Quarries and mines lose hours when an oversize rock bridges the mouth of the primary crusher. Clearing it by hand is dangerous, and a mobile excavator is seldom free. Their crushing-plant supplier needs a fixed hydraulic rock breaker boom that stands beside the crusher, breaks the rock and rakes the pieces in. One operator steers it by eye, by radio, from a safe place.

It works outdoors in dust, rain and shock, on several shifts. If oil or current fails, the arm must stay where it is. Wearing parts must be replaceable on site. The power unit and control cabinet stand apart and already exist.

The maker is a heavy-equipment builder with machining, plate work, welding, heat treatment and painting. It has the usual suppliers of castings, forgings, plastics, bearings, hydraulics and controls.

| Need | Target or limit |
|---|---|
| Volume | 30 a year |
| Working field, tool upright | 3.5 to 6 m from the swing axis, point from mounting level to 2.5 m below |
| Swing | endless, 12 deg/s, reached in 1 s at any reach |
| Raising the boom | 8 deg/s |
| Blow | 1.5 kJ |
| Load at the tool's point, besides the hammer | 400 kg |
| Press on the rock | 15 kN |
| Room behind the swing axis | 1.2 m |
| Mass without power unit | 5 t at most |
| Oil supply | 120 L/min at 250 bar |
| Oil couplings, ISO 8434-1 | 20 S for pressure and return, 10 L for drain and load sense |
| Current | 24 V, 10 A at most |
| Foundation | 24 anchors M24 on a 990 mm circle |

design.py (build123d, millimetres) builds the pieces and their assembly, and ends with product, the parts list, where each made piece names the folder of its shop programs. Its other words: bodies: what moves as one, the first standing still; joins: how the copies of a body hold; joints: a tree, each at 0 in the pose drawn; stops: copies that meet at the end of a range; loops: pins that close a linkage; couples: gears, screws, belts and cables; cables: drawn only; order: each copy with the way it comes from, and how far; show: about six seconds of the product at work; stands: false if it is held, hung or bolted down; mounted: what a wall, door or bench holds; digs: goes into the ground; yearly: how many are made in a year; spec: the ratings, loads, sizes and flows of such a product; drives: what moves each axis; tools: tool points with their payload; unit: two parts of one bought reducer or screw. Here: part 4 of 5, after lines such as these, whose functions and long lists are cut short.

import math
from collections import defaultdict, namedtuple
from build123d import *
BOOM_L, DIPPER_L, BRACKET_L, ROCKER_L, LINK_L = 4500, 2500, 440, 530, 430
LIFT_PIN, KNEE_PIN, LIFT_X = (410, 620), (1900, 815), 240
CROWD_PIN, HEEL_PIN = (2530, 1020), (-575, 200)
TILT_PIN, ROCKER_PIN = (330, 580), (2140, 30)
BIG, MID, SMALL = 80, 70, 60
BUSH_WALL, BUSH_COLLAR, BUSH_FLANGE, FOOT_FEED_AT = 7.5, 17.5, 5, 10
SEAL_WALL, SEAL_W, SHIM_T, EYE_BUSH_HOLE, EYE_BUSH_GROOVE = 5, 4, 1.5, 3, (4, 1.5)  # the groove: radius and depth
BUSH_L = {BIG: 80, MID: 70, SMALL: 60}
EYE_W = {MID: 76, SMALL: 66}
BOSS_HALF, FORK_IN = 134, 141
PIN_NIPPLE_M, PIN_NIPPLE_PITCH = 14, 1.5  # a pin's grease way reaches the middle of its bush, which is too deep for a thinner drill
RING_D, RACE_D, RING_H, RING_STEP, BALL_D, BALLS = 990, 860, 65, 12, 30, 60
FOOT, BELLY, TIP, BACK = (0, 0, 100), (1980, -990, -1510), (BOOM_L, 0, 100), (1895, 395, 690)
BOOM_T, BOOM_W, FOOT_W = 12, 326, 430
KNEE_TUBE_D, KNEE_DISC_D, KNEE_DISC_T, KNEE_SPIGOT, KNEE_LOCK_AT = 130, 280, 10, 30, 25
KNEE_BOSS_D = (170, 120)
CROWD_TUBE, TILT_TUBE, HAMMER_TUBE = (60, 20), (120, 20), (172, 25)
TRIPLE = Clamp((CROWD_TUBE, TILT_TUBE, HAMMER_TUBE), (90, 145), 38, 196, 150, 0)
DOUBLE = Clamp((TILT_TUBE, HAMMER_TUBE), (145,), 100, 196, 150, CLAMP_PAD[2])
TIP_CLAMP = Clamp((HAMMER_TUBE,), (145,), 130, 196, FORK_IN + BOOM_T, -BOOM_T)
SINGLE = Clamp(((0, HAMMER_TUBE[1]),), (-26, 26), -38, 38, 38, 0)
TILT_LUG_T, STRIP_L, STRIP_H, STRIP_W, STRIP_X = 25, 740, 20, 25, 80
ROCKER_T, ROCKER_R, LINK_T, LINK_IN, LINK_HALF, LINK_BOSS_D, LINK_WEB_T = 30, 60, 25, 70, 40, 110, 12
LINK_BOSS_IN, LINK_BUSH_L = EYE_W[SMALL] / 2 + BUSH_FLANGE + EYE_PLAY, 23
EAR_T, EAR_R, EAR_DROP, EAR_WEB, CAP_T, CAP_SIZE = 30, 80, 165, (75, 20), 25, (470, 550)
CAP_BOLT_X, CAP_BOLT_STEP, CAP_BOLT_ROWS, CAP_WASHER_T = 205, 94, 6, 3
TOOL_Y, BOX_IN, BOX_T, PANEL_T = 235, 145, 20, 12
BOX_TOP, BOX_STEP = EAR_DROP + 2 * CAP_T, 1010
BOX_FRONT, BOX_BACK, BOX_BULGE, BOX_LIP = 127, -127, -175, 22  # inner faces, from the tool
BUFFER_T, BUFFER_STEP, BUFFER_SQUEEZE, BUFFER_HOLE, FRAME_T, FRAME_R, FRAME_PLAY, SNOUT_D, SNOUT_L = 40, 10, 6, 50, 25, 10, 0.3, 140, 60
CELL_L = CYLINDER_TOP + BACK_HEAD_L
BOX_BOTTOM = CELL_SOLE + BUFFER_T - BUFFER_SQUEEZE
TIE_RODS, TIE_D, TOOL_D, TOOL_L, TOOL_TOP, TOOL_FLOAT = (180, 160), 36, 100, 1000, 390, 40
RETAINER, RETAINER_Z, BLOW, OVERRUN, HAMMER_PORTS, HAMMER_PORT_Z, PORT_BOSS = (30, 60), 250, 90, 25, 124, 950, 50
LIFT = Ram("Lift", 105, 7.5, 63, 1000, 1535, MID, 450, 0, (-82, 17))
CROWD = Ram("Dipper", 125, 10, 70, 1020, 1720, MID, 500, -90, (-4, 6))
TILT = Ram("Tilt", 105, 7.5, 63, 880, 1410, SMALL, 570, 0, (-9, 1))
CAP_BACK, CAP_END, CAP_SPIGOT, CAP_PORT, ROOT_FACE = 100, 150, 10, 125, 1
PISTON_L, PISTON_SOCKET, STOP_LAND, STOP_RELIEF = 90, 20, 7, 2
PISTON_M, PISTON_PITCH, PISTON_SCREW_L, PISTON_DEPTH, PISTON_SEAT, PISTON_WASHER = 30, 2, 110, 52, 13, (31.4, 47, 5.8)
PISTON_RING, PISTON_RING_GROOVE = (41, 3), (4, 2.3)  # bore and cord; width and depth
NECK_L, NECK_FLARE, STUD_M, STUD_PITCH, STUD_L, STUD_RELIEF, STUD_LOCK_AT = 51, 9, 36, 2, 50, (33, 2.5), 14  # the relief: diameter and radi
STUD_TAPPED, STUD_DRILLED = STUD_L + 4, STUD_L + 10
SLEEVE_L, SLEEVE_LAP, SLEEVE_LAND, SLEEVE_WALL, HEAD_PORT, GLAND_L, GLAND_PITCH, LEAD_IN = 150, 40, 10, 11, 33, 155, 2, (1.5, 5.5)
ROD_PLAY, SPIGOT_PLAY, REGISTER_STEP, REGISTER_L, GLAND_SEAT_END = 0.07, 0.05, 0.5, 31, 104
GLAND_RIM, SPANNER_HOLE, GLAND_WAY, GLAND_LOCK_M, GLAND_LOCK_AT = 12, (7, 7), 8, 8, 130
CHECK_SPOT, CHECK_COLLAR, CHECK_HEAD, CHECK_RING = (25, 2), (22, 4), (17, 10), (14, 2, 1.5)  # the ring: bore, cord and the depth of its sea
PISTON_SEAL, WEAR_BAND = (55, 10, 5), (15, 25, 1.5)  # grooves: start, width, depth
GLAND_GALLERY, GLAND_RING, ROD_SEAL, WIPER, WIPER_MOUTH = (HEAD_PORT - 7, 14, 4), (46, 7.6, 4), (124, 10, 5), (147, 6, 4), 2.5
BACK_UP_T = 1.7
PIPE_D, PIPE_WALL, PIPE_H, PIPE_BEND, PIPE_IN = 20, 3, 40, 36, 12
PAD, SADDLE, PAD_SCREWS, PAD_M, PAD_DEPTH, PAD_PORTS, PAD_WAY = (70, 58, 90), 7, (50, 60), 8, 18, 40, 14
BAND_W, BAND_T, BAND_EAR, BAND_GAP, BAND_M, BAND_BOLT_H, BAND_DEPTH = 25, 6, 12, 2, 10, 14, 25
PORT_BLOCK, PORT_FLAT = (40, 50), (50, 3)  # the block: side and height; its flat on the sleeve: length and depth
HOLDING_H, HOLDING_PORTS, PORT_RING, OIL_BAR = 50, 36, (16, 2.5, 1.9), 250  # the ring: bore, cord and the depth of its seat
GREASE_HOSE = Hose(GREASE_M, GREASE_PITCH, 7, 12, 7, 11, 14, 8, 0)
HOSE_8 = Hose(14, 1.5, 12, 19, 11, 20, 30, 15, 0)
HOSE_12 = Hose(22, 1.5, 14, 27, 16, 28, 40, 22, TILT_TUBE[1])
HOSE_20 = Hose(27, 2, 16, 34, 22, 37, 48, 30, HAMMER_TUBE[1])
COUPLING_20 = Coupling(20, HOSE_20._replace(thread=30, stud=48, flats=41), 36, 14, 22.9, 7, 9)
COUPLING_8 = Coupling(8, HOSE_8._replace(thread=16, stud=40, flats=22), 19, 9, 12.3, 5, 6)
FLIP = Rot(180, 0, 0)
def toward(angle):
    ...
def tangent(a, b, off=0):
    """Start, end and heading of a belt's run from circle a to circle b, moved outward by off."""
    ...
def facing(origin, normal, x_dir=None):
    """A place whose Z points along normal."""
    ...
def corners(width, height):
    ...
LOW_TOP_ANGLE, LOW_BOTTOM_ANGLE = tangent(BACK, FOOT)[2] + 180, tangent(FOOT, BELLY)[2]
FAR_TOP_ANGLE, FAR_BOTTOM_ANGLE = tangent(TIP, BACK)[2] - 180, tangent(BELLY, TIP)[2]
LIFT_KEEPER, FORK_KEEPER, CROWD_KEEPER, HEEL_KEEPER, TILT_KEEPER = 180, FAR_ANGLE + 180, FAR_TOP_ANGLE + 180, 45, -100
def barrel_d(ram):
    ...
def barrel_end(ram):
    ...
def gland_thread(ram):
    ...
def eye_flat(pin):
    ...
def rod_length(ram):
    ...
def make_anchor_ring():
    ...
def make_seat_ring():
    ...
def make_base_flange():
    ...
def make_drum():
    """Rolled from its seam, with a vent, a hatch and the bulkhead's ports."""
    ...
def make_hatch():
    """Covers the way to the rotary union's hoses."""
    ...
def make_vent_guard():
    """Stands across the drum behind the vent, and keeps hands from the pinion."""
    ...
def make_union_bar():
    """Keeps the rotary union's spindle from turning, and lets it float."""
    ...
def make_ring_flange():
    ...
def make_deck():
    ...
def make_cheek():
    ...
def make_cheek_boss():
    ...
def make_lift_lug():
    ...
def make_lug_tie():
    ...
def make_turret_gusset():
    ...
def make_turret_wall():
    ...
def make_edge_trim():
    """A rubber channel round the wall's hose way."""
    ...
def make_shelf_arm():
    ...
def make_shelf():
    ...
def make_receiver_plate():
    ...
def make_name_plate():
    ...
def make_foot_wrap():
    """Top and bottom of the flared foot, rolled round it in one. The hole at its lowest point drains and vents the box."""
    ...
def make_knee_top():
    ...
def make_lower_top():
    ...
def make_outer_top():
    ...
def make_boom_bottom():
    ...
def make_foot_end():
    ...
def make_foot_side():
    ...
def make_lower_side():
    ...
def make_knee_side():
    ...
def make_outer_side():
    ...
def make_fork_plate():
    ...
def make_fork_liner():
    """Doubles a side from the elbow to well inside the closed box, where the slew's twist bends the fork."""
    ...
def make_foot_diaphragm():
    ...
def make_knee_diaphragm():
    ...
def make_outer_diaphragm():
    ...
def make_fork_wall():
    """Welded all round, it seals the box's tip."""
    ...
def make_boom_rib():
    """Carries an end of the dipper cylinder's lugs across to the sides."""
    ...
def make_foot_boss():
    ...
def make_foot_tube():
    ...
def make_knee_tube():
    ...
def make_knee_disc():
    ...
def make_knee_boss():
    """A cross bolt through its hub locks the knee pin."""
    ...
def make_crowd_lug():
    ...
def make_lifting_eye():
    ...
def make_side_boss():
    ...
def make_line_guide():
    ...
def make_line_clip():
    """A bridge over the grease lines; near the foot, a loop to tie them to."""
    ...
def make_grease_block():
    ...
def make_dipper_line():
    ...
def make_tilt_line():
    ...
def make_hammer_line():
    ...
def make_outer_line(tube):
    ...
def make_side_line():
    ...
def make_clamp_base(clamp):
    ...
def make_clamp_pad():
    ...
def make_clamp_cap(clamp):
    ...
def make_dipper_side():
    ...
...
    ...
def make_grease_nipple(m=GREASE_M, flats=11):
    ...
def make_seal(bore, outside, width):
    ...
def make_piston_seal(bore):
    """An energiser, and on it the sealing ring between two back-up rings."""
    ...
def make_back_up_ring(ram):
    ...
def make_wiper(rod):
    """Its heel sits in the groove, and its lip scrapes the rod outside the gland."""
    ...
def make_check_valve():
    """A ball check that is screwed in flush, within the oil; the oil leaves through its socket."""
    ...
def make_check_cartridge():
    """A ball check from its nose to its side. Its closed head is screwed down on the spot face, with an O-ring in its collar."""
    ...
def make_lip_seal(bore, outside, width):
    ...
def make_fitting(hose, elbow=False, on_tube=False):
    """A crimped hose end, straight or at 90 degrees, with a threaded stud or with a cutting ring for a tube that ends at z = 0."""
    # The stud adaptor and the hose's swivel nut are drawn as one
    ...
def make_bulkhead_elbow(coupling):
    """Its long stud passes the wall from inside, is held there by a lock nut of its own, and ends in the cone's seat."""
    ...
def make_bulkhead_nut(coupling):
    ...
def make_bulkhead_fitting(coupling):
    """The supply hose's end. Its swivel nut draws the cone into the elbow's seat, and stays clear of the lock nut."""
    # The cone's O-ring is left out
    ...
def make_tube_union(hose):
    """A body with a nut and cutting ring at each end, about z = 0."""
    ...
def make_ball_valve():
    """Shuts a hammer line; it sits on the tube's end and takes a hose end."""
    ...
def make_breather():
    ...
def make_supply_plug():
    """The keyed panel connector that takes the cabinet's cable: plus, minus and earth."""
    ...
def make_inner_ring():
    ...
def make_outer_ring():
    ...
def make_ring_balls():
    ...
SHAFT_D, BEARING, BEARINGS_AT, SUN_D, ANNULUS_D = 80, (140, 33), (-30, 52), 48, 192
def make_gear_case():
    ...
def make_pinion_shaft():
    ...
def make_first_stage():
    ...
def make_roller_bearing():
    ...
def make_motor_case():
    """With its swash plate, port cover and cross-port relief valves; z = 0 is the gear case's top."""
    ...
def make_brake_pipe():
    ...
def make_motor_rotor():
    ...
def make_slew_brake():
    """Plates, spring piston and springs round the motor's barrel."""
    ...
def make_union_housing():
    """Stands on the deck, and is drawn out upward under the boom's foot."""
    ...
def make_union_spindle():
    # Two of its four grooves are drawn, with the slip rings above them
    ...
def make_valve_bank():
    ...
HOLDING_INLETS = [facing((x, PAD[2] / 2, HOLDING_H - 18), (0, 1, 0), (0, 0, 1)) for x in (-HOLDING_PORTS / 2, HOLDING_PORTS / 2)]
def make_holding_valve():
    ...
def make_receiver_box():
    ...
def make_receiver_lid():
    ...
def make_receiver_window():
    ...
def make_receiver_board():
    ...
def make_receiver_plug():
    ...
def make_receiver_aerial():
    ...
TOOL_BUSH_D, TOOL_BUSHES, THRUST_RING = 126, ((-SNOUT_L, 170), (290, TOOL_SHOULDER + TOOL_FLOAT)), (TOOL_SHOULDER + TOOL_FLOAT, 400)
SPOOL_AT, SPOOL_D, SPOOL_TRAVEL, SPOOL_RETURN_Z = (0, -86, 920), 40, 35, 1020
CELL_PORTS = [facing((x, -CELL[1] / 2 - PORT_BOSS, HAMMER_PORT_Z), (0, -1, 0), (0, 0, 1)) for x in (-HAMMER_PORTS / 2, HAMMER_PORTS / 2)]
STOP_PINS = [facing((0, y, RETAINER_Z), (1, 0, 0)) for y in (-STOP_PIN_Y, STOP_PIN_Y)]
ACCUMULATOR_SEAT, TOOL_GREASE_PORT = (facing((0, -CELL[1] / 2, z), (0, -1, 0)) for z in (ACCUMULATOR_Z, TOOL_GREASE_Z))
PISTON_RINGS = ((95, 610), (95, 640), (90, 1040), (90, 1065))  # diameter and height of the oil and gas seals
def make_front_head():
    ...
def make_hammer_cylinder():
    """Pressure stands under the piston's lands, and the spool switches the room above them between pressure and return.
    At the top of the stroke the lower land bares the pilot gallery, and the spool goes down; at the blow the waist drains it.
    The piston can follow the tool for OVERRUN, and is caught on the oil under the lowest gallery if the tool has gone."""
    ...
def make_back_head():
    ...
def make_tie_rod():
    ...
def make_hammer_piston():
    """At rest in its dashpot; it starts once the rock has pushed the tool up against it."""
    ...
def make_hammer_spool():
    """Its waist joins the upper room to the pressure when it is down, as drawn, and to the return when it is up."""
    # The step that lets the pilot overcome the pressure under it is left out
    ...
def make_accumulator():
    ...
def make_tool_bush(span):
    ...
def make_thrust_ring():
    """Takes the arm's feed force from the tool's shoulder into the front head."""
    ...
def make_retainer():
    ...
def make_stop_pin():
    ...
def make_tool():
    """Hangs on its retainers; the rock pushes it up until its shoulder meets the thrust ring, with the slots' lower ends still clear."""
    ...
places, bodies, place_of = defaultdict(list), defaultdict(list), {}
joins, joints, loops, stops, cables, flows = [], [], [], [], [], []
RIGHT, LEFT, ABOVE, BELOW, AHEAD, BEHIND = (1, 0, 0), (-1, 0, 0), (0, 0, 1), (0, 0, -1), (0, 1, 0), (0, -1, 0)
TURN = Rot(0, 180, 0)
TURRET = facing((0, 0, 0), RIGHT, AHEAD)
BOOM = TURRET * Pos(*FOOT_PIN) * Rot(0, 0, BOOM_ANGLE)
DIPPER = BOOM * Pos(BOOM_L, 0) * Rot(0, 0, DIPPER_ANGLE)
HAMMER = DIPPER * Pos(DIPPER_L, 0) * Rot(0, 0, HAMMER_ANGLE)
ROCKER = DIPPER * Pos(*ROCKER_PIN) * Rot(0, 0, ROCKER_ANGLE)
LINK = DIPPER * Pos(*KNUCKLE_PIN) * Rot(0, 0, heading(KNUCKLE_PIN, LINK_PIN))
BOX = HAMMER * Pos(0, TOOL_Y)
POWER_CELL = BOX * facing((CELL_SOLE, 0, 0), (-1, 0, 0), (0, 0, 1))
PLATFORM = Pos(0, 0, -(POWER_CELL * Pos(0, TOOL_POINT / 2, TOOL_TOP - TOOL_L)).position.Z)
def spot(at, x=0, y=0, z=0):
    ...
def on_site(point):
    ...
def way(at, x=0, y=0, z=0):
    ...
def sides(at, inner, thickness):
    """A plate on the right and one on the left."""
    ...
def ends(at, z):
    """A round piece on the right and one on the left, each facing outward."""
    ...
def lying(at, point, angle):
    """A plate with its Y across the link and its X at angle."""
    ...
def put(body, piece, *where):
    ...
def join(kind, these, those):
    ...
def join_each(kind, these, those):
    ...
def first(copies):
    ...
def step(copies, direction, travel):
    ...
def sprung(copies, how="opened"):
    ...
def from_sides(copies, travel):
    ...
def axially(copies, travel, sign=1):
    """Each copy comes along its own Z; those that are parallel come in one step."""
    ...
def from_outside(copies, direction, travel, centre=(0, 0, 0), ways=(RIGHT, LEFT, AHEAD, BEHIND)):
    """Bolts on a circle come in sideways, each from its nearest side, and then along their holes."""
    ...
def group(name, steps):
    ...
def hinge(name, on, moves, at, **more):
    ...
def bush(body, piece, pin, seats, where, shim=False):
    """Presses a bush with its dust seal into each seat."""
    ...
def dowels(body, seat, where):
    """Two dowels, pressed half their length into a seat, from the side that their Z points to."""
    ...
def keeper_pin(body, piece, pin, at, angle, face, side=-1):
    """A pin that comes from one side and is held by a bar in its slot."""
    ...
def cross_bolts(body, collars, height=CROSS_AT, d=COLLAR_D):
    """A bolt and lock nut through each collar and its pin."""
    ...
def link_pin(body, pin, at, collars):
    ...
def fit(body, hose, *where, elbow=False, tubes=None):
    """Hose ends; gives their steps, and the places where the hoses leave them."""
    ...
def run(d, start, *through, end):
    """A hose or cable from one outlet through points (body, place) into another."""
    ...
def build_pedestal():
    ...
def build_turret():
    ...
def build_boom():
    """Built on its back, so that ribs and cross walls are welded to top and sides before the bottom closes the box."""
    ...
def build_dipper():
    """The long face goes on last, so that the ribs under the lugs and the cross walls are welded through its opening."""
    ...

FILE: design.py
def build_cylinder(ram, name, on, base, driven, top, greased=None):
    """One cylinder between two pins. greased names the eye that has a line in place of a nipple."""
    barrel, rod, length = f"{name} barrel", f"{name} rod", (top.position - base.position).length
    at = facing(base.position, top.position - base.position, LEFT)
    out, end, r = length - ram.closed, barrel_end(ram), barrel_d(ram) / 2
    piston_z = CAP_END + CAP_SPIGOT + out
    rod_z = piston_z + PISTON_L - PISTON_SOCKET
    piped = at * Rot(0, 0, ram.clock)
    cap, tube = put(barrel, f"{ram.name} cap", at), put(barrel, f"{ram.name} barrel", at * Pos(0, 0, CAP_END))
    sleeve, gland = put(barrel, f"Sleeve {ram.bore}", piped * Pos(0, 0, end - SLEEVE_LAP)), put(barrel, f"Gland {ram.bore}", piped * Pos(0, 0, end))
    lock = put(barrel, "Set screw M8x12", place_of[sleeve[0]] * facing((gland_thread(ram) / 2 + 12, 0, GLAND_LOCK_AT), RIGHT))
    cap_check, check_ring = put(barrel, "Cap check valve", at * cap_check_port(ram)), put(barrel, "Check ring", at * cap_check_port(ram) * Pos(0, 0, CHECK_RING[2] / 2))
    gland_check = put(barrel, "Gland check valve", place_of[gland[0]] * gland_check_port(ram) * Pos(0, 0, -1))
    pad_at = piped * facing((0, r, ram.pad), (0, 1, 0), (1, 0, 0))
    pad, band = put(barrel, "Dipper valve pad" if ram is CROWD else "Valve pad", pad_at), put(barrel, f"Band {ram.bore}", piped * Pos(0, 0, ram.pad - BAND_W / 2))
    band_bolts = put(barrel, "Bolt M10x35", *[pad_at * hole * Pos(0, 0, BAND_EAR + gap) for hole, gap in zip(BAND_HOLES, (0, BAND_GAP))])
    block = put(barrel, "Port block", piped * facing((0, r + SLEEVE_WALL - PORT_FLAT[1], end + HEAD_PORT), (0, 1, 0), (1, 0, 0)))
    head_pipe = put(barrel, f"{ram.name} head pipe", piped * Pos(0, r + PIPE_H, ram.pad + PAD[2] / 2 - PIPE_IN))
    cap_pipe = put(barrel, f"{ram.name} cap pipe", piped * facing((0, 0, 0), (-1, 0, 0), (0, 0, 1)))
    shaft, rod_eye = put(rod, f"{ram.name} rod", at * Pos(0, 0, rod_z)), put(rod, f"Eye {ram.pin}", at * Pos(0, 0, length) * TURN)
    stud_lock = put(rod, "Set screw M8x12", place_of[shaft[0]] * stud_lock_port(ram) * Pos(0, 0, (STUD_M - ram.rod) / 2 + 12))
    piston = put(rod, f"Piston {ram.bore}", at * Pos(0, 0, piston_z))
    washer, screw = (put(rod, f"Piston {piece}", at * Pos(0, 0, piston_z + PISTON_SEAT - under) * FLIP) for piece, under in (("washer", 0), ("screw", PISTON_WASHER[2])))
    face_ring = put(rod, "Piston ring", at * Pos(0, 0, rod_z - PISTON_RING_GROOVE[1] / 2))
    rings = put(rod, f"Piston seal {ram.bore}", at * Pos(0, 0, piston_z + PISTON_SEAL[0])), put(rod, f"Wear band {ram.bore}", at * Pos(0, 0, piston_z + WEAR_BAND[0]))
    seals = (put(barrel, f"Rod seal {ram.rod}", at * Pos(0, 0, end + ROD_SEAL[0] + ROD_SEAL[1] * 0.05)), put(barrel, f"Wiper {ram.rod}", at * Pos(0, 0, end + WIPER[0] + WIPER[1] * 0.05)),
             put(barrel, f"Back-up ring {ram.bore}", at * Pos(0, 0, end + GLAND_RING[0] + GLAND_RING[1] - BACK_UP_T)),
             put(barrel, f"Gland ring {ram.bore}", at * Pos(0, 0, end + GLAND_RING[0] + (GLAND_RING[1] - BACK_UP_T) / 2)))
    for these, those in ((cap, tube + cap_pipe), (tube, sleeve), (block, sleeve + head_pipe), (pad, head_pipe + cap_pipe)):
        join("weld", these, those)
    join("clamp", tube, band)
    forth, back, side = way(at, z=1), way(at, z=-1), way(piped, y=1)
    steps = (first(tube) + group(f"{name} head", first(sleeve) + step(block, side, 30)) + step([f"@{name} head"], forth, 60)
             + step(head_pipe, back, 30) + step(pad, back, ram.pad) + step(band, back, ram.pad) + group(f"{name} base", first(cap) + step(cap_pipe, side, 30)) + step([f"@{name} base"], back, 40)
             + axially(band_bolts, 40) + axially(check_ring, 20) + axially(cap_check, 40)
             + group(rod, first(shaft) + step(rod_eye, forth, STUD_L + 10) + axially(stud_lock, 30)
                     + group(f"{name} gland", first(gland) + axially(gland_check, 20) + sprung(seals)) + step([f"@{name} gland"], back, round(end + GLAND_L - rod_z + 20))
                     + group(f"{name} piston", first(piston) + step(face_ring, forth, 60)) + step([f"@{name} piston"], back, 60)
                     + step(washer, back, 50) + step(screw, back, 150) + sprung(rings[:1]) + sprung(rings[1:], "wound"))
             + step([f"@{rod}"], forth, round(end + SLEEVE_L - piston_z)) + axially(lock, 30))
    line_end = None
    for body, seat in ((barrel, cap), (rod, rod_eye)):
        eye = place_of[seat[0]] * facing((0, 0, 0), (-1, 0, 0), (0, 0, 1))
        liner, dust_seals = put(body, f"Eye bush {ram.pin}", eye * Rot(0, 0, 90)), put(body, f"Eye seal {ram.pin}", *ends(eye, EYE_W[ram.pin] / 2 - SEAL_W))
        join("press", liner + dust_seals, seat)
        steps += axially(liner, EYE_W[ram.pin] + 5) + axially(dust_seals, 20)
        port = eye * facing((0, ram.pin, 0), (0, 1, 0), (-1, 0, 0))
        if greased and body.endswith(greased):
            fitted, (line_end,) = fit(body, GREASE_HOSE, port, elbow=body == barrel)
        else:
            fitted = axially(put(body, "Grease nipple", port), 20)
        steps += fitted
    valve_at = pad_at * Pos(0, 0, PAD[1])
    valving = axially(put(barrel, "Port ring", *[valve_at * Pos(0, y, PORT_RING[2] / 2) for y in (-PAD_PORTS / 2, PAD_PORTS / 2)]), 20)
    valving += axially(put(barrel, "Holding valve", valve_at), 30) + axially(put(barrel, "Screw M8x65", *[valve_at * Pos(x, y, HOLDING_H) for x, y in corners(*PAD_SCREWS)]), 75)
    fitted, ports = fit(barrel, HOSE_12, *[valve_at * inlet * Pos(0, 0, 6) for inlet in HOLDING_INLETS])
    hinge(barrel, on, barrel, base, range=ram.swing)
    joints.append({"name": rod, "type": "slide", "on": barrel, "moves": rod, "at": spot(PLATFORM * at, z=end), "axis": forth, "range": [-out, ram.stroke - out]})
    stops.extend([{"joint": rod, "at": -out, "between": piston + cap}, {"joint": rod, "at": ram.stroke - out, "between": piston + gland}])
    for end_of_pad, room in ((-1, (0, 0, CAP_END + 30)), (1, (0, (ram.bore + ram.rod) / 4, end - 20))):
        mouth = spot(PLATFORM * pad_at, y=-end_of_pad * PAD_PORTS / 2, z=PAD[1] - 3)
        flows.append({"of": "hydraulic oil", "bar": OIL_BAR, "in": mouth, "out": spot(PLATFORM * at, *room), "bore": 4})
    loops.append({"between": [rod, driven], "at": on_site(top.position), "axis": RIGHT})
    on_bench, later = ([], valving + fitted) if ram.clock else (valving + fitted, [])  # a valve on the side overhangs the boom's tubes, and is fitted after them
    return group(f"{name} cylinder", steps + on_bench) + step([f"@{name} cylinder"], way(at, y=-1 if ram is LIFT else 1), 300), later, ports, line_end


def build_linkage():
    plates = put("rocker", "Rocker", *sides(ROCKER, FORK_IN, ROCKER_T))
    pivots = [ROCKER * Pos(x, 0) * Rot(0, 0, -90) for x in (0, ROCKER_L)]
    collars = [put("rocker", "Collar 60", *ends(at, FORK_IN + ROCKER_T)) for at in pivots]
    rockers = []
    for k, (name, side) in enumerate((("right rocker", RIGHT), ("left rocker", LEFT))):
        join("weld", [plates[k]], [c[k] for c in collars])
        rockers += group(name, first([plates[k]]) + step([c[k] for c in collars], side, 50)) + step([f"@{name}"], side, 60)
    rockers += link_pin("rocker", SMALL, pivots[0], collars[0])
    tube, bosses = put("link", "Link tube", LINK * Pos(LINK_L, 0, -BOSS_HALF)), put("link", "Link boss", *ends(LINK, LINK_BOSS_IN))
    bars, web = put("link", "Link side", *sides(LINK, LINK_IN, LINK_T)), put("link", "Link web", lying(LINK, (0, -LINK_WEB_T / 2), 0))
    join("weld", bars, tube + web)
    join_each("weld", bars, bosses)
    steps = first(tube) + step(bars, way(LINK, x=-1), 50) + step(web, way(LINK, y=1), 60) + step(bosses, way(LINK, x=-1), 50)
    steps += bush("link", "Link bush", SMALL, bosses, [at * TURN for at in ends(LINK, LINK_BOSS_IN)]) + axially(put("link", "Grease nipple", *[place_of[b] * LINK_GREASE_PORT for b in bosses]), 20)
    steps += bush("link", "Bush 60", SMALL, bosses, ends(LINK, BOSS_HALF), shim=True) + bush("link", "Bush 70", MID, tube * 2, ends(LINK * Pos(LINK_L, 0), BOSS_HALF), shim=True)
    hinge("rocker", "dipper", "rocker", ROCKER, range=[-70, 43])
    hinge("link", "rocker", "link", LINK, range=[-42, 48])
    loops.append({"between": ["link", "hammer"], "at": spot(PLATFORM * HAMMER, y=BRACKET_L), "axis": RIGHT})
    return rockers, group("link", steps) + step(["@link"], way(LINK, x=1), 200) + link_pin("rocker", SMALL, pivots[1], collars[1])


def build_hammer():
    def flat(x):
        return BOX * facing((x, 0, 0), (-1, 0, 0), (0, 0, 1))

    up, down, back = way(BOX, x=-1), way(BOX, x=1), way(BOX, y=-1)
    plates, flange, sole = put("hammer", "Box side", *sides(BOX, BOX_IN, BOX_T)), put("hammer", "Box flange", flat(BOX_TOP)), put("hammer", "Box sole", flat(BOX_BOTTOM + CAP_T))
    fore, window, lower = (put("hammer", f"{name} panel", lying(BOX, (0, y), 0)) for name, y in (("Front", BOX_FRONT), ("Window", BOX_BULGE - PANEL_T), ("Lower", BOX_BACK - PANEL_T)))
    ledge = put("hammer", "Step panel", lying(BOX, (BOX_STEP + PANEL_T, 0), 90))
    knee = put("hammer", "Step gusset", BOX * Pos(BOX_STEP + PANEL_T, BOX_BACK - PANEL_T, -PANEL_T / 2))
    gussets = put("hammer", "Box gusset", *[BOX * facing((BOX_TOP, y, s * (BOX_IN + BOX_T)), (0, s, 0), (0, 0, s)) * Pos(0, 0, -PANEL_T / 2) for s in (1, -1) for y in (-2 * CAP_BOLT_STEP, 2 * CAP_BOLT_STEP)])
    bars = put("hammer", "Rock bar", *[BOX * Pos(BOX_BOTTOM - 210, BOX_BACK - PANEL_T, z) * FLIP * Pos(0, 0, -STRIP_W / 2) for z in (110, -110)])
    join("weld", plates, fore + window + lower + ledge + flange + sole)
    join("weld", flange, fore + window + gussets)
    join("weld", lower, sole + ledge + bars + knee)
    join("weld", fore, sole)
    join("weld", ledge, window + knee)
    join_each("weld", gussets, [p for p in plates for _ in range(2)])
    steps = (first(fore) + from_sides(plates, 50) + step(lower, back, 100) + step(window, back, 100) + step(ledge, back, 100) + step(flange, up, 50) + step(sole, down, 50)
             + step(gussets[:2], RIGHT, 100) + step(gussets[2:], LEFT, 100) + step(bars + knee, back, 60))
    at = POWER_CELL
    cell = [put("hammer", piece, at)[0] for piece in ("Front head", "Hammer cylinder", "Back head", "Lower tool bush", "Upper tool bush", "Thrust ring")]
    cell += put("hammer", "Tie rod", *[at * Pos(x, y) for x, y in corners(*TIE_RODS)]) + put("hammer", "Retainer", *[at * Pos(x, 0, RETAINER_Z) for x in (-TOOL_D / 2, TOOL_D / 2)])
    cell += put("hammer spool", "Hammer spool", at * Pos(SPOOL_AT)) + put("hammer", "Accumulator", at * ACCUMULATOR_SEAT)
    pins = put("hammer", "Stop pin", *[at * hole for hole in STOP_PINS])
    join("press", cell[3:6] + pins, cell[:1])
    cell += pins + [put("hammer", f"Hammer seal {d}", at * Pos(0, 0, z + 0.5))[0] for d, z in PISTON_RINGS]
    cell += put("hammer piston", "Hammer piston", at) + put("tool", "Tool", at)
    steps += step(put("hammer", "Bottom buffer", flat(BOX_BOTTOM)), up, 1450) + step(put("hammer", "Bottom wear frame", at), up, 1450) + step(cell, up, 2050)
    steps += step(put("hammer", "Top wear frame", at * Pos(0, 0, CELL_L - FRAME_T)), up, 100) + step(put("hammer", "Top buffer", at * Pos(0, 0, CELL_L - BUFFER_SQUEEZE + BUFFER_T) * TURN), up, 100)
    steps += axially(put("hammer", "Grease nipple", at * TOOL_GREASE_PORT), 60)
    fitted, ports = fit("hammer", HOSE_20, *[at * port for port in CELL_PORTS], elbow=True)
    plate, ears = put("hammer", "Bracket plate", flat(EAR_DROP + CAP_T)), put("hammer", "Ear", *sides(HAMMER, FORK_IN, EAR_T))
    pivots = (HAMMER, HAMMER * Pos(0, BRACKET_L))
    collars = [put("hammer", "Collar 70", *ends(pivot, FORK_IN + EAR_T)) for pivot in pivots]
    web = put("hammer", "Ear web", lying(HAMMER, (EAR_DROP - EAR_WEB[0], -EAR_WEB[1]), 0))
    join("weld", plate, ears + web)
    join("weld", web, ears)
    join_each("weld", sum(collars, []), ears * 2)
    holes = [(s * CAP_BOLT_X, (k - (CAP_BOLT_ROWS - 1) / 2) * CAP_BOLT_STEP) for s in (1, -1) for k in range(CAP_BOLT_ROWS)]
    steps += dowels("hammer", flange, [flat(EAR_DROP + CAP_T) * Pos(s * CAP_BOLT_X, 0) for s in (1, -1)])
    steps += group("bracket", first(plate) + step(ears, up, 50) + step(web, back, 100) + axially(sum(collars, []), 50)) + step(["@bracket"], up, 50)
    heads, nuts = [flat(EAR_DROP) * Pos(*h) for h in holes], [flat(BOX_TOP) * Pos(*h) * FLIP for h in holes]
    for seats, piece, direction, travel in ((heads, "Bolt M20x90", up, 92), (nuts, "Lock nut M20", down, 45)):
        steps += from_outside(put("hammer", "Washer M20", *seats), direction, 45, ways=(RIGHT, LEFT))
        steps += from_outside(put("hammer", piece, *[seat * Pos(0, 0, CAP_WASHER_T) for seat in seats]), direction, travel, ways=(RIGHT, LEFT))
    hinge("tilt", "dipper", "hammer", HAMMER, range=[-90.8, 51])
    for name, point, travel, more in (("hammer piston", (0, 0, TOOL_TOP), [0, OVERRUN + BLOW], {}), ("hammer spool", SPOOL_AT, [0, SPOOL_TRAVEL], {"holds_by": "load"}),
                                      ("tool", (0, 0, TOOL_TOP), [0, TOOL_FLOAT], {"holds_by": "load", "after": {"hammer piston": OVERRUN}})):
        joints.append({"name": name, "type": "slide", "on": "hammer", "moves": name, "at": spot(PLATFORM * at, *point), "axis": up, "range": travel, **more})
    steps = group("hammer", steps + fitted) + step(["@hammer"], down, 300)
    return steps + [s for pivot, pair in zip(pivots, collars) for s in link_pin("hammer", MID, pivot, pair)], ports


# The hoses from the valve bank to the boom's tubes, right and left, are 1700 to 1810 long. With the boom right down and 1.5 d straight at each ferrule,
# that leaves over 100 of slack, where pressure takes 75 at most
HOSE_ARCHES = {
    "dipper": ([(-180, -780, 1700), (-240, -740, 1915), (-225, -540, 2045), (-10, -235, 2050)], [(-95, -705, 1500), (-180, -770, 1795), (-265, -555, 2000), (-70, -250, 2050)]),
    "tilt": ([(-135, -790, 1740), (-165, -710, 1955), (-70, -520, 2055), (110, -245, 2060)], [(-180, -700, 1665), (-330, -655, 1875), (-325, -515, 2015), (-105, -260, 2045)]),
    "hammer": ([(-10, -875, 1805), (5, -785, 1995), (60, -605, 2100), (140, -360, 2110)], [(-10, -710, 1510), (-280, -710, 1940), (-250, -530, 2110), (-125, -210, 2040)]),
}
# From the tubes' ends on the knee to the valve on the dipper cylinder's left side, in the boom's plane
CROWD_ARCHES = ([(2200, 1250, 45), (2490, 1215, -95)], [(2200, 1220, -80), (2490, 1140, -150)])
# The lift hoses are 1900 to 1950 long, which leaves over 100 of slack with the boom right down. They hang in a loop in front of the turret's wall
LIFT_LOOPS = ([(95, -615, 1320), (110, -430, 1310), (140, -270, 1135), (145, -205, 900), (130, -135, 640), (205, 15, 500), (255, 230, 685)],
              [(110, -590, 1305), (140, -470, 1320), (190, -245, 1160), (185, -205, 905), (180, -130, 665), (200, 60, 520), (225, 270, 655)],
              [(60, -550, 1315), (-55, -420, 1310), (-190, -275, 1170), (-195, -205, 900), (-185, -135, 660), (-235, 60, 515), (-255, 260, 670)],
              [(70, -530, 1295), (10, -455, 1325), (-170, -255, 1165), (-145, -205, 875), (-140, -125, 645), (-190, 75, 515), (-225, 265, 665)])


def build_machine():
    order = build_pedestal()
    steps, valve = build_turret()
    order += steps
    steps, piping, tube_starts, tube_ends, grease, knee_bosses = build_boom()
    order += steps
    low, far = BOOM * Pos(*tangent(BACK, FOOT, BOOM_T)[1]) * Rot(0, 0, LOW_TOP_ANGLE), BOOM * Pos(*tangent(TIP, BACK, BOOM_T)[0]) * Rot(0, 0, FAR_TOP_ANGLE)

    def over_knee(z, *angles, height=14):
        return [("boom", spot(BOOM, *tuple(Vector(BACK[:2]) + toward(a) * (BACK[2] + BOOM_T + height))[:2], z)) for a in angles]

    def up_the_back(z):
        return [("boom", spot(low, s, 14, z)) for s in (690, 800, 1250, 1750)] + over_knee(z, 112, 102)

    for k, (name, s) in enumerate((("right lift", 1), ("left lift", -1))):
        base = TURRET * Pos(*LIFT_PIN, s * LIFT_X)
        steps, _, ports, eye = build_cylinder(LIFT, name, "turret", base, "boom", BOOM * Pos(*KNEE_PIN, s * LIFT_X), "rod")
        order += steps + keeper_pin("turret", "Eye pin 70", MID, base, LIFT_KEEPER, LUG_OUT[MID], s)
        run(GREASE_HOSE.d, grease[k], *up_the_back(s * 18), *over_knee(s * 90, 97), *over_knee(s * 185, 96, height=5), ("boom", spot(BOOM, 1830, 1010, s * 232)), end=eye)
        for start, loop, port in zip(valve["lift"][2 * k:], LIFT_LOOPS[2 * k:], ports[::s]):
            run(HOSE_12.d, start, *[("turret", p) for p in loop], end=port)
    at = BOOM * Pos(*KNEE_PIN) * Rot(0, 0, KNEE_THRUST)
    pin, collars = put("boom", "Knee pin", at), put("boom", "Knee collar", *ends(at, KNEE_COLLAR_AT))
    order += axially(pin, 650) + cross_bolts("boom", zip(knee_bosses, (-1, 1)), KNEE_LOCK_AT, KNEE_BOSS_D[1]) + axially(collars, 50) + cross_bolts("boom", zip(collars, (-1, 1)))
    steps, side_inlets, side_outlets = build_dipper()
    order += steps
    base, top = BOOM * Pos(*CROWD_PIN), DIPPER * Pos(*HEEL_PIN)
    steps, valving, ports, eye = build_cylinder(CROWD, "dipper", "boom", base, "dipper", top, "barrel")
    order += steps + keeper_pin("boom", "Eye pin 70", MID, base, CROWD_KEEPER, LUG_OUT[MID]) + keeper_pin("dipper", "Eye pin 70", MID, top, HEEL_KEEPER, LUG_OUT[MID]) + piping + valving
    run(GREASE_HOSE.d, grease[2], *up_the_back(-27), *over_knee(-27, 88, height=70), *over_knee(-20, 70, height=130), ("boom", spot(eye[1], z=130)), end=eye)
    for start, port, arch in zip(tube_ends[CROWD_TUBE], ports, CROWD_ARCHES):
        run(HOSE_12.d, start, *[("boom", spot(BOOM, *p)) for p in arch], end=port)
    rockers, link = build_linkage()
    base = DIPPER * Pos(*TILT_PIN)
    steps, _, ports, _ = build_cylinder(TILT, "tilt", "dipper", base, "rocker", ROCKER * Pos(ROCKER_L, 0))
    order += rockers + steps + keeper_pin("dipper", "Eye pin 60", SMALL, base, TILT_KEEPER, LUG_OUT[SMALL]) + link
    steps, hammer_ports = build_hammer()
    for k, s in enumerate((1, -1)):
        run(HOSE_12.d, tube_ends[TILT_TUBE][k], ("boom", spot(far, -250, 92, s * 160)), ("boom", spot(far, -40, 110, s * 195)), ("dipper", spot(DIPPER, -185, 490, s * 265)), ("dipper", spot(DIPPER, -80, 880, s * 310)),
            ("dipper", spot(DIPPER, 280, 810, s * 250)), ("dipper", spot(DIPPER, 530, 735, s * 140)), end=ports[k])
        run(HOSE_20.d, tube_ends[HAMMER_TUBE][k], ("dipper", spot(DIPPER, -110, 70, s * 200)), ("dipper", spot(DIPPER, 55, 140, s * 215)), ("dipper", spot(DIPPER, 500, -125, s * 205)),
            ("dipper", spot(DIPPER, 715, -50, s * 185)), end=side_inlets[k])
        run(HOSE_20.d, side_outlets[k], ("dipper", spot(DIPPER, 1950, -125, s * 170 - 15)), ("dipper", spot(DIPPER, 2270, -315, s * 150 - 50)), ("hammer", spot(HAMMER, 140, -225, s * 90 - 30)), end=hammer_ports[1 - k])
    for name, tube in (("dipper", CROWD_TUBE), ("tilt", TILT_TUBE), ("hammer", HAMMER_TUBE)):
        for start, end, arch in zip(valve[name], tube_starts[tube], HOSE_ARCHES[name]):
            run(HOSE_20.d if tube == HAMMER_TUBE else HOSE_12.d, start, *zip(("turret", "turret", "boom", "boom"), arch), end=end)
    return order + steps


order = build_machine()


def copies(piece, shape):
    return [PLATFORM * at * shape for at in places[piece]]


S355, S235, ALLOY, IRON = "structural steel S355", "mild steel S235", "alloy steel 42CrMo4", "ductile iron"
BRONZE, CASE_STEEL, STAINLESS, URETHANE, ACETAL = "phosphor bronze", "case-hardening steel 16MnCr5", "stainless steel 304", "TPU", "acetal (POM)"
RED, BLACK, ZINC, PHOSPHATE, SEAL = "#e8232b paint", "black paint", "zinc steel", "blackened steel", "blue plastic"
SLEWING_RING = "four-point ball slewing ring bearing 990 x 692 x 77, 70 inner teeth of module 10"
SLEW_DRIVE = "slew drive: axial piston motor 75 cm3 with spring-applied brake, planetary reducer 25:1, pinion of 14 teeth"
ROTARY_UNION = "four-way hydraulic rotary union, 2 x DN20 and 2 x DN8, with slip ring 24 V 10 A"
RADIO = "radio remote receiver 24 V with ten valve outputs, two stop relays and a 10 A fuse, IP65"
BREAKER = "hydraulic breaker power cell: percussion cylinder of 1500 J, 120 L/min at 160 bar, with moil point 100"


def made(folder, material, finish, **more):
    return {"folder": folder, "material": material, "finish": finish, **more}


def bought(name, finish=None, **more):
    return {"bought": name, **({"finish": finish} if finish else {}), **more}


def stud(d, pitch, length):
    return {"male": True, "d": d, "pitch": pitch, "from": [0, 0, 0], "to": [0, 0, -length]}


def tapped(at, d, pitch, depth):
    return {"male": False, "d": d, "pitch": pitch, "from": spot(at), "to": spot(at, z=-depth)}


def ports(where, hose, depth=20):
    return [tapped(at, hose.thread, hose.pitch, depth) for at in where]


def head_thread(ram, male):
    low, high = (72, SLEEVE_L - SLEEVE_LAP - 6) if male else (GLAND_SEAT_END + 6, SLEEVE_L)
    return {"male": male, "d": gland_thread(ram), "pitch": GLAND_PITCH, "from": [0, 0, low], "to": [0, 0, high]}


def rod_threads(ram):
    return [tapped(Pos(0, 0, rod_length(ram)), STUD_M, STUD_PITCH, STUD_TAPPED), tapped(FLIP, PISTON_M, PISTON_PITCH, PISTON_DEPTH)]


def eye_thread(pin):
    face = eye_flat(pin) + NECK_L
    return {"male": True, "d": STUD_M, "pitch": STUD_PITCH, "from": [0, 0, face + 2 * STUD_RELIEF[1]], "to": [0, 0, face + STUD_L]}


if __name__ == "__main__":
    assembly = Compound(children=[
        *copies("Anchor ring", make_anchor_ring()),  # Anchor ring
        *copies("Seat ring", make_seat_ring()),  # Seat ring
        *copies("Base flange", make_base_flange()),  # Base flange
        *copies("Drum", make_drum()),  # Drum
        *copies("Hatch", make_hatch()),  # Hatch
        *copies("Vent guard", make_vent_guard()),  # Vent guard
        *copies("Ring flange", make_ring_flange()),  # Ring flange
        *copies("Union bar", make_union_bar()),  # Union bar
        *copies("Deck", make_deck()),  # Deck
        *copies("Cheek", make_cheek()),  # Cheek
        *copies("Cheek boss", make_cheek_boss()),  # Cheek boss
        *copies("Lift lug", make_lift_lug()),  # Lift lug
        *copies("Lug tie", make_lug_tie()),  # Lug tie
        *copies("Turret wall", make_turret_wall()),  # Turret wall
        *copies("Turret gusset", make_turret_gusset()),  # Turret gusset
        *copies("Shelf arm", make_shelf_arm()),  # Shelf arm
        *copies("Shelf", make_shelf()),  # Shelf
        *copies("Receiver plate", make_receiver_plate()),  # Receiver plate
        *copies("Pin flag", make_pin_flag()),  # Pin flag
        *copies("Name plate", make_name_plate()),  # Name plate
        *copies("Foot wrap", make_foot_wrap()),  # Foot wrap
        *copies("Knee top", make_knee_top()),  # Knee top
        *copies("Lower top", make_lower_top()),  # Lower top
        *copies("Outer top", make_outer_top()),  # Outer top
        *copies("Boom bottom", make_boom_bottom()),  # Boom bottom
        *copies("Foot side", make_foot_side()),  # Foot side
        *copies("Foot end", make_foot_end()),  # Foot end
        *copies("Lower side", make_lower_side()),  # Lower side
        *copies("Knee side", make_knee_side()),  # Knee side
        *copies("Outer side", make_outer_side()),  # Outer side
        *copies("Fork plate", make_fork_plate()),  # Fork plate
        *copies("Fork liner", make_fork_liner()),  # Fork liner
        *copies("Foot diaphragm", make_foot_diaphragm()),  # Foot diaphragm
        *copies("Knee diaphragm", make_knee_diaphragm()),  # Knee diaphragm
        *copies("Outer diaphragm", make_outer_diaphragm()),  # Outer diaphragm
        *copies("Fork wall", make_fork_wall()),  # Fork wall
        *copies("Boom rib", make_boom_rib()),  # Boom rib
        *copies("Foot boss", make_foot_boss()),  # Foot boss
        *copies("Foot tube", make_foot_tube()),  # Foot tube
        *copies("Knee tube", make_knee_tube()),  # Knee tube
        *copies("Knee disc", make_knee_disc()),  # Knee disc
        *copies("Knee boss", make_knee_boss()),  # Knee boss
        *copies("Side boss", make_side_boss()),  # Side boss
        *copies("Crowd lug", make_crowd_lug()),  # Crowd lug
        *copies("Lifting eye", make_lifting_eye()),  # Lifting eye
        *copies("Line guide", make_line_guide()),  # Line guide
        *copies("Line clip", make_line_clip()),  # Line clip
        *copies("Grease block", make_grease_block()),  # Grease block
        *copies("Dipper line", make_dipper_line()),  # Dipper line
        *copies("Tilt line", make_tilt_line()),  # Tilt line
        *copies("Hammer line", make_hammer_line()),  # Hammer line
        *copies("Outer tilt line", make_outer_line(TILT_TUBE)),  # Outer tilt line
        *copies("Outer hammer line", make_outer_line(HAMMER_TUBE)),  # Outer hammer line
        *copies("Side line", make_side_line()),  # Side line
        *copies("Triple clamp base", make_clamp_base(TRIPLE)),  # Triple clamp base
        *copies("Triple clamp cap", make_clamp_cap(TRIPLE)),  # Triple clamp cap
        *copies("Double clamp base", make_clamp_base(DOUBLE)),  # Double clamp base
        *copies("Double clamp cap", make_clamp_cap(DOUBLE)),  # Double clamp cap
        *copies("Clamp pad", make_clamp_pad()),  # Clamp pad
        *copies("Tip clamp base", make_clamp_base(TIP_CLAMP)),  # Tip clamp base
        *copies("Tip clamp cap", make_clamp_cap(TIP_CLAMP)),  # Tip clamp cap
        *copies("Single clamp base", make_clamp_base(SINGLE)),  # Single clamp base
        *copies("Single clamp cap", make_clamp_cap(SINGLE)),  # Single clamp cap
        *copies("Dipper side", make_dipper_side()),  # Dipper side
        *copies("Dipper back", make_dipper_back()),  # Dipper back
        *copies("Dipper face", make_dipper_face()),  # Dipper face
        *copies("Heel face", make_heel_face()),  # Heel face
        *copies("Dipper doubler", make_dipper_doubler()),  # Dipper doubler
        *copies("Upper dipper wall", make_upper_dipper_wall()),  # Upper dipper wall
        *copies("Lower dipper wall", make_lower_dipper_wall()),  # Lower dipper wall
        *copies("Dipper rib", make_dipper_rib()),  # Dipper rib
        *copies("Elbow boss", make_elbow_boss()),  # Elbow boss
        *copies("Rocker boss", make_rocker_boss()),  # Rocker boss
        *copies("Nose boss", make_nose_boss()),  # Nose boss
        *copies("Heel lug", make_heel_lug()),  # Heel lug
        *copies("Tilt lug", make_tilt_lug()),  # Tilt lug
        *copies("Wear strip", make_wear_strip()),  # Wear strip
        *copies("Rocker", make_rocker()),  # Rocker
        *copies("Collar 60", make_collar(SMALL, ROCKER_T)),  # Collar 60
        *copies("Collar 70", make_collar(MID, EAR_T)),  # Collar 70
        *copies("Knee collar", make_collar(MID)),  # Knee collar
        *copies("Link tube", make_nose_boss()),  # Link tube
        *copies("Link boss", make_link_boss()),  # Link boss
        *copies("Link side", make_link_side()),  # Link side
        *copies("Link web", make_link_web()),  # Link web
        *copies("Ear", make_ear()),  # Ear
        *copies("Ear web", make_ear_web()),  # Ear web
        *copies("Bracket plate", make_bracket_plate()),  # Bracket plate
        *copies("Box flange", make_box_flange()),  # Box flange
        *copies("Box side", make_box_side()),  # Box side
        *copies("Front panel", make_front_panel()),  # Front panel
        *copies("Window panel", make_window_panel()),  # Window panel
        *copies("Step panel", make_step_panel()),  # Step panel
        *copies("Step gusset", make_step_gusset()),  # Step gusset
        *copies("Lower panel", make_lower_panel()),  # Lower panel
        *copies("Box sole", make_box_sole()),  # Box sole
        *copies("Box gusset", make_box_gusset()),  # Box gusset
        *copies("Rock bar", make_rock_bar()),  # Rock bar
        *copies("Top buffer", make_top_buffer()),  # Top buffer
        *copies("Bottom buffer", make_bottom_buffer()),  # Bottom buffer
        *copies("Top wear frame", make_top_wear_frame()),  # Top wear frame
        *copies("Bottom wear frame", make_bottom_wear_frame()),  # Bottom wear frame
        *copies("Bush 80", make_bush(BIG, BUSH_L[BIG])),  # Bush 80
        *copies("Shim 80", make_shim(BIG)),  # Shim 80
        *copies("Bush 70", make_bush(MID, BUSH_L[MID])),  # Bush 70
        *copies("Shim 70", make_shim(MID)),  # Shim 70
        *copies("Bush 60", make_bush(SMALL, BUSH_L[SMALL])),  # Bush 60
        *copies("Shim 60", make_shim(SMALL)),  # Shim 60
        *copies("Eye bush 70", make_eye_bush(MID)),  # Eye bush 70
        *copies("Eye pin 70", make_eye_pin(MID)),  # Eye pin 70
        *copies("Link pin 70", make_link_pin(MID)),  # Link pin 70
        *copies("Eye 70", make_eye(MID)),  # Eye 70
        *copies("Link bush", make_bush(SMALL, LINK_BUSH_L)),  # Link bush
        *copies("Eye bush 60", make_eye_bush(SMALL)),  # Eye bush 60
        *copies("Eye pin 60", make_eye_pin(SMALL)),  # Eye pin 60
        *copies("Link pin 60", make_link_pin(SMALL)),  # Link pin 60
        *copies("Eye 60", make_eye(SMALL)),  # Eye 60
        *copies("Foot pin", make_foot_pin()),  # Foot pin
        *copies("Elbow pin", make_elbow_pin()),  # Elbow pin
        *copies("Knee pin", make_knee_pin()),  # Knee pin
        *copies("Keeper", make_keeper()),  # Keeper
        *copies("Valve pad", make_valve_pad(LIFT)),  # Valve pad

        *copies("Dipper valve pad", make_valve_pad(CROWD)),  # Dipper valve pad
        *copies("Band 105", make_band(LIFT)),  # Band 105
        *copies("Band 125", make_band(CROWD)),  # Band 125
        *copies("Port block", make_port_block()),  # Port block
        *copies("Lift barrel", make_barrel(LIFT)),  # Lift barrel
        *copies("Lift cap", make_cap(LIFT)),  # Lift cap
        *copies("Lift rod", make_rod(LIFT)),  # Lift rod
        *copies("Lift head pipe", make_head_pipe(LIFT)),  # Lift head pipe
        *copies("Lift cap pipe", make_cap_pipe(LIFT)),  # Lift cap pipe
        *copies("Dipper barrel", make_barrel(CROWD)),  # Dipper barrel
        *copies("Dipper cap", make_cap(CROWD)),  # Dipper cap
        *copies("Dipper rod", make_rod(CROWD)),  # Dipper rod
        *copies("Dipper head pipe", make_head_pipe(CROWD)),  # Dipper head pipe
        *copies("Dipper cap pipe", make_cap_pipe(CROWD)),  # Dipper cap pipe
        *copies("Tilt barrel", make_barrel(TILT)),  # Tilt barrel
        *copies("Tilt cap", make_cap(TILT)),  # Tilt cap
        *copies("Tilt rod", make_rod(TILT)),  # Tilt rod
        *copies("Tilt head pipe", make_head_pipe(TILT)),  # Tilt head pipe
        *copies("Tilt cap pipe", make_cap_pipe(TILT)),  # Tilt cap pipe
        *copies("Sleeve 105", make_sleeve(LIFT)),  # Sleeve 105
        *copies("Gland 105", make_gland(LIFT)),  # Gland 105
        *copies("Piston 105", make_piston(LIFT)),  # Piston 105
        *copies("Sleeve 125", make_sleeve(CROWD)),  # Sleeve 125
        *copies("Gland 125", make_gland(CROWD)),  # Gland 125
        *copies("Piston 125", make_piston(CROWD)),  # Piston 125
        *copies("Bolt M8x16", make_bolt(8, 16)),  # Bolt M8x16
        *copies("Bolt M8x20", make_bolt(8, 20)),  # Bolt M8x20
        *copies("Bolt M8x40", make_bolt(8, 40)),  # Bolt M8x40
        *copies("Bolt M10x25", make_bolt(10, 25)),  # Bolt M10x25
        *copies("Bolt M10x35", make_bolt(10, 35)),  # Bolt M10x35
        *copies("Bolt M12x30", make_bolt(12, 30)),  # Bolt M12x30
        *copies("Bolt M12x120", make_bolt(12, 120)),  # Bolt M12x120
        *copies("Bolt M12x140", make_bolt(12, 140)),  # Bolt M12x140
        *copies("Bolt M16x40", make_bolt(16, 40)),  # Bolt M16x40
        *copies("Bolt M16x60", make_bolt(16, 60)),  # Bolt M16x60
        *copies("Bolt M20x75", make_bolt(20, 75)),  # Bolt M20x75
        *copies("Bolt M20x90", make_bolt(20, 90)),  # Bolt M20x90
        *copies("Bolt M20x95", make_bolt(20, 95)),  # Bolt M20x95
        *copies("Screw M6x16", make_cap_screw(6, 16)),  # Screw M6x16
        *copies("Screw M8x65", make_cap_screw(8, 65)),  # Screw M8x65
        *copies("Screw M20x80", make_cap_screw(20, 80)),  # Screw M20x80
        *copies("Piston screw", make_cap_screw(PISTON_M, PISTON_SCREW_L)),  # Piston screw
        *copies("Piston washer", make_washer(*PISTON_WASHER)),  # Piston washer
        *copies("Set screw M8x12", make_set_screw(8, 12)),  # Set screw M8x12
        *copies("Washer M10", make_washer(10.5, 20, 2)),  # Washer M10
        *copies("Washer M20", make_washer(21, 37, CAP_WASHER_T)),  # Washer M20
        *copies("Dowel", make_dowel()),  # Dowel
        *copies("Lock nut M12", make_lock_nut(12, 14.4)),  # Lock nut M12
        *copies("Lock nut M20", make_lock_nut(20, 22)),  # Lock nut M20
        *copies("Breather", make_breather()),  # Breather
        *copies("Piston ring", make_o_ring(*PISTON_RING)),  # Piston ring
        *copies("Check ring", make_o_ring(*CHECK_RING[:2])),  # Check ring
        *copies("Port ring", make_o_ring(*PORT_RING[:2])),  # Port ring
        *copies("Anchor", make_anchor()),  # Anchor
        *copies("Grease nipple", make_grease_nipple()),  # Grease nipple
        *copies("Pin nipple", make_grease_nipple(PIN_NIPPLE_M, 17)),  # Pin nipple
        *copies("Supply plug", make_supply_plug()),  # Supply plug
        *copies("Dust seal 80", make_lip_seal(BIG - 1.2, BIG + 2 * SEAL_WALL + 0.3, SEAL_W)),  # Dust seal 80
        *copies("Dust seal 70", make_lip_seal(MID - 1.2, MID + 2 * SEAL_WALL + 0.3, SEAL_W)),  # Dust seal 70
        *copies("Dust seal 60", make_lip_seal(SMALL - 1.2, SMALL + 2 * SEAL_WALL + 0.3, SEAL_W)),  # Dust seal 60
        *copies("Eye seal 70", make_lip_seal(MID - 1.2, MID + 2 * BUSH_WALL + 0.3, SEAL_W)),  # Eye seal 70
        *copies("Eye seal 60", make_lip_seal(SMALL - 1.2, SMALL + 2 * BUSH_WALL + 0.3, SEAL_W)),  # Eye seal 60
        *copies("Edge trim", make_edge_trim()),  # Edge trim
        *copies("Rod seal 63", make_lip_seal(LIFT.rod - 1.6, LIFT.rod + 2 * ROD_SEAL[2], ROD_SEAL[1] * 0.9)),  # Rod seal 63
        *copies("Wiper 63", make_wiper(LIFT.rod)),  # Wiper 63
        *copies("Rod seal 70", make_lip_seal(CROWD.rod - 1.6, CROWD.rod + 2 * ROD_SEAL[2], ROD_SEAL[1] * 0.9)),  # Rod seal 70
        *copies("Wiper 70", make_wiper(CROWD.rod)),  # Wiper 70
        *copies("Piston seal 105", make_piston_seal(LIFT.bore)),  # Piston seal 105
        *copies("Wear band 105", make_seal(LIFT.bore - 2 * WEAR_BAND[2], LIFT.bore - ROD_PLAY, WEAR_BAND[1])),  # Wear band 105
        *copies("Gland ring 105", make_o_ring(LIFT.bore - 5, 5)),  # Gland ring 105
        *copies("Back-up ring 105", make_back_up_ring(LIFT)),  # Back-up ring 105
        *copies("Piston seal 125", make_piston_seal(CROWD.bore)),  # Piston seal 125
        *copies("Wear band 125", make_seal(CROWD.bore - 2 * WEAR_BAND[2], CROWD.bore - ROD_PLAY, WEAR_BAND[1])),  # Wear band 125
        *copies("Gland ring 125", make_o_ring(CROWD.bore - 5, 5)),  # Gland ring 125
        *copies("Back-up ring 125", make_back_up_ring(CROWD)),  # Back-up ring 125
        *copies("Cap check valve", make_check_cartridge()),  # Cap check valve
        *copies("Gland check valve", make_check_valve()),  # Gland check valve
        *copies("Hose end 4", make_fitting(GREASE_HOSE)),  # Hose end 4
        *copies("Hose elbow 4", make_fitting(GREASE_HOSE, elbow=True)),  # Hose elbow 4
        *copies("Hose end 8", make_fitting(HOSE_8)),  # Hose end 8
        *copies("Hose elbow 8", make_fitting(HOSE_8, elbow=True)),  # Hose elbow 8
        *copies("Hose end 12", make_fitting(HOSE_12)),  # Hose end 12
        *copies("Hose elbow 12", make_fitting(HOSE_12, elbow=True)),  # Hose elbow 12
        *copies("Tube end 12", make_fitting(HOSE_12, on_tube=True)),  # Tube end 12
        *copies("Tube elbow 12", make_fitting(HOSE_12, elbow=True, on_tube=True)),  # Tube elbow 12
        *copies("Hose end 20", make_fitting(HOSE_20)),  # Hose end 20
        *copies("Hose elbow 20", make_fitting(HOSE_20, elbow=True)),  # Hose elbow 20
        *copies("Tube end 20", make_fitting(HOSE_20, on_tube=True)),  # Tube end 20
        *copies("Tube elbow 20", make_fitting(HOSE_20, elbow=True, on_tube=True)),  # Tube elbow 20
        *copies("Tube union 20", make_tube_union(HOSE_12)),  # Tube union 20
        *copies("Tube union 25", make_tube_union(HOSE_20)),  # Tube union 25
        *copies("Bulkhead fitting 8", make_bulkhead_fitting(COUPLING_8)),  # Bulkhead fitting 8
        *copies("Bulkhead fitting 20", make_bulkhead_fitting(COUPLING_20)),  # Bulkhead fitting 20
        *copies("Bulkhead elbow 8", make_bulkhead_elbow(COUPLING_8)),  # Bulkhead elbow 8
        *copies("Bulkhead nut 8", make_bulkhead_nut(COUPLING_8)),  # Bulkhead nut 8
        *copies("Bulkhead elbow 20", make_bulkhead_elbow(COUPLING_20)),  # Bulkhead elbow 20
        *copies("Bulkhead nut 20", make_bulkhead_nut(COUPLING_20)),  # Bulkhead nut 20
        *copies("Ball valve", make_ball_valve()),  # Ball valve
        *copies("Holding valve", make_holding_valve()),  # Holding valve
        *copies("Valve bank", make_valve_bank()),  # Valve bank
        *copies("Inner ring", make_inner_ring()),  # Inner ring
        *copies("Ring balls", make_ring_balls()),  # Ring balls
        *copies("Ring seal", make_lip_seal(RACE_D - 2.4, RACE_D + 9, 4.5)),  # Ring seal
        *copies("Outer ring", make_outer_ring()),  # Outer ring
        *copies("Gear case", make_gear_case()),  # Gear case
        *copies("Pinion shaft", make_pinion_shaft()),  # Pinion shaft
        *copies("First stage", make_first_stage()),  # First stage
        *copies("Pinion bearing", make_roller_bearing()),  # Pinion bearing
        *copies("Pinion seal", make_lip_seal(SHAFT_D - 2.4, 110, 12)),  # Pinion seal
        *copies("Motor case", make_motor_case()),  # Motor case
        *copies("Motor rotor", make_motor_rotor()),  # Motor rotor
        *copies("Slew brake", make_slew_brake()),  # Slew brake
        *copies("Brake pipe", make_brake_pipe()),  # Brake pipe
        *copies("Union housing", make_union_housing()),  # Union housing
        *copies("Union spindle", make_union_spindle()),  # Union spindle
        *copies("Receiver box", make_receiver_box()),  # Receiver box
        *copies("Receiver lid", make_receiver_lid()),  # Receiver lid
        *copies("Receiver window", make_receiver_window()),  # Receiver window
        *copies("Receiver board", make_receiver_board()),  # Receiver board
        *copies("Receiver plug", make_receiver_plug()),  # Receiver plug
        *copies("Receiver aerial", make_receiver_aerial()),  # Receiver aerial
        *copies("Front head", make_front_head()),  # Front head
        *copies("Hammer cylinder", make_hammer_cylinder()),  # Hammer cylinder
        *copies("Back head", make_back_head()),  # Back head
        *copies("Tie rod", make_tie_rod()),  # Tie rod
        *copies("Hammer piston", make_hammer_piston()),  # Hammer piston
        *copies("Hammer spool", make_hammer_spool()),  # Hammer spool
        *copies("Accumulator", make_accumulator()),  # Accumulator
        *copies("Stop pin", make_stop_pin()),  # Stop pin
        *copies("Hammer seal 95", make_lip_seal(93.6, 107, 9)),  # Hammer seal 95
        *copies("Hammer seal 90", make_lip_seal(88.6, 102, 9)),  # Hammer seal 90
        *copies("Lower tool bush", make_tool_bush(TOOL_BUSHES[0])),  # Lower tool bush
        *copies("Upper tool bush", make_tool_bush(TOOL_BUSHES[1])),  # Upper tool bush
        *copies("Thrust ring", make_thrust_ring()),  # Thrust ring
        *copies("Retainer", make_retainer()),  # Retainer
        *copies("Tool", make_tool()),  # Tool
    ])

product = {
    "name": "Fixed hydraulic rock breaker boom",
    "yearly": 30,
    "pieces": {
        "Anchor ring": made("anchor_ring", S355, BLACK),
        "Seat ring": made("seat_ring", S355, BLACK),
        "Base flange": made("base_flange", S355, BLACK),
        "Drum": made("drum", S355, BLACK),
        "Hatch": made("hatch", S355, BLACK),
        "Vent guard": made("vent_guard", S355, BLACK),
        "Ring flange": made("ring_flange", S355, BLACK),
        "Union bar": made("union_bar", S355, BLACK),
        "Deck": made("deck", S355, BLACK),
        "Cheek": made("cheek", S355, BLACK),
        "Cheek boss": made("cheek_boss", S355, BLACK),
        "Lift lug": made("lift_lug", S355, BLACK),
        "Lug tie": made("lug_tie", S355, BLACK),
        "Turret wall": made("turret_wall", S355, BLACK),
        "Turret gusset": made("turret_gusset", S355, BLACK),
        "Shelf arm": made("shelf_arm", S355, BLACK),
        "Shelf": made("shelf", S355, BLACK),
        "Receiver plate": made("receiver_plate", S355, BLACK),
        "Pin flag": made("pin_flag", S355, BLACK),
        "Name plate": made("name_plate", STAINLESS, "stainless steel"),
        "Foot wrap": made("foot_wrap", S355, RED),
        "Knee top": made("knee_top", S355, RED),
        "Lower top": made("lower_top", S355, RED),
        "Outer top": made("outer_top", S355, RED),
        "Boom bottom": made("boom_bottom", S355, RED),
        "Foot side": made("foot_side", S355, RED),
        "Foot end": made("foot_end", S355, RED),
        "Lower side": made("lower_side", S355, RED),
        "Knee side": made("knee_side", S355, RED),
        "Outer side": made("outer_side", S355, RED),
        "Fork plate": made("fork_plate", S355, RED),
        "Fork liner": made("fork_liner", S355, RED),
        "Foot diaphragm": made("foot_diaphragm", S355, RED),
        "Knee diaphragm": made("knee_diaphragm", S355, RED),
        "Outer diaphragm": made("outer_diaphragm", S355, RED),
        "Fork wall": made("fork_wall", S355, RED),
        "Boom rib": made("boom_rib", S355, RED),
        "Foot boss": made("foot_boss", S355, RED),
        "Foot tube": made("foot_tube", S355, RED),
        "Knee tube": made("knee_tube", S355, RED),
        "Knee disc": made("knee_disc", S355, RED),
        "Knee boss": made("knee_boss", S355, RED),
        "Side boss": made("side_boss", S355, RED),
        "Crowd lug": made("crowd_lug", S355, RED),
        "Lifting eye": made("lifting_eye", S355, RED),
        "Line guide": made("line_guide", S355, RED),
        "Line clip": made("line_clip", S355, RED),
        "Grease block": made("grease_block", S355, RED),
        "Dipper line": made("dipper_line", S235, BLACK),
        "Tilt line": made("tilt_line", S235, BLACK),
        "Hammer line": made("hammer_line", S235, BLACK),
        "Outer tilt line": made("outer_tilt_line", S235, BLACK),
        "Outer hammer line": made("outer_hammer_line", S235, BLACK),
        "Side line": made("side_line", S235, BLACK),
        "Triple clamp base": made("triple_clamp_base", S355, RED),
        "Triple clamp cap": made("triple_clamp_cap", S355, RED),
        "Double clamp base": made("double_clamp_base", S355, RED),
        "Double clamp cap": made("double_clamp_cap", S355, RED),
        "Clamp pad": made("clamp_pad", S355, RED),
        "Tip clamp base": made("tip_clamp_base", S355, RED),
        "Tip clamp cap": made("tip_clamp_cap", S355, RED),
        "Single clamp base": made("single_clamp_base", S355, RED),
        "Single clamp cap": made("single_clamp_cap", S355, RED),
        "Dipper side": made("dipper_side", S355, RED),
        "Dipper back": made("dipper_back", S355, RED),
        "Dipper face": made("dipper_face", S355, RED),
        "Heel face": made("heel_face", S355, RED),
        "Dipper doubler": made("dipper_doubler", S355, RED),
        "Upper dipper wall": made("upper_dipper_wall", S355, RED),
        "Lower dipper wall": made("lower_dipper_wall", S355, RED),
        "Dipper rib": made("dipper_rib", S355, RED),
        "Elbow boss": made("elbow_boss", S355, RED),
        "Rocker boss": made("rocker_boss", S355, RED),
        "Nose boss": made("nose_boss", S355, RED),
        "Heel lug": made("heel_lug", S355, RED),
        "Tilt lug": made("tilt_lug", S355, RED),
        "Wear strip": made("wear_strip", S355, RED),
        "Rocker": made("rocker", S355, RED),
        "Collar 60": made("collar_60", S355, RED),
        "Collar 70": made("collar_70", S355, BLACK),
        "Knee collar": made("knee_collar", S355, BLACK),
        "Link tube": made("nose_boss", S355, BLACK),
        "Link boss": made("link_boss", S355, BLACK),
        "Link side": made("link_side", S355, BLACK),
        "Link web": made("link_web", S355, BLACK),
        "Ear": made("ear", S355, BLACK),
        "Ear web": made("ear_web", S355, BLACK),
        "Bracket plate": made("bracket_plate", S355, BLACK),
        "Box flange": made("box_flange", S355, RED),
        "Box side": made("box_side", S355, RED),
        "Front panel": made("front_panel", S355, RED),
        "Window panel": made("window_panel", S355, RED),
        "Step panel": made("step_panel", S355, RED),
        "Step gusset": made("step_gusset", S355, RED),
        "Lower panel": made("lower_panel", S355, RED),
        "Box sole": made("box_sole", S355, RED),
        "Box gusset": made("box_gusset", S355, RED),
        "Rock bar": made("rock_bar", S355, RED),
        "Top buffer": made("top_buffer", URETHANE, "black rubber"),
        "Bottom buffer": made("bottom_buffer", URETHANE, "black rubber"),
        "Top wear frame": made("top_wear_frame", ACETAL, "black plastic"),
        "Bottom wear frame": made("bottom_wear_frame", ACETAL, "black plastic"),
        "Bush 80": made("bush_80", BRONZE, "bronze"),
        "Shim 80": made("shim_80", STAINLESS, "stainless steel"),
        "Bush 70": made("bush_70", BRONZE, "bronze"),
        "Shim 70": made("shim_70", STAINLESS, "stainless steel"),
        "Bush 60": made("bush_60", BRONZE, "bronze"),
        "Shim 60": made("shim_60", STAINLESS, "stainless steel"),
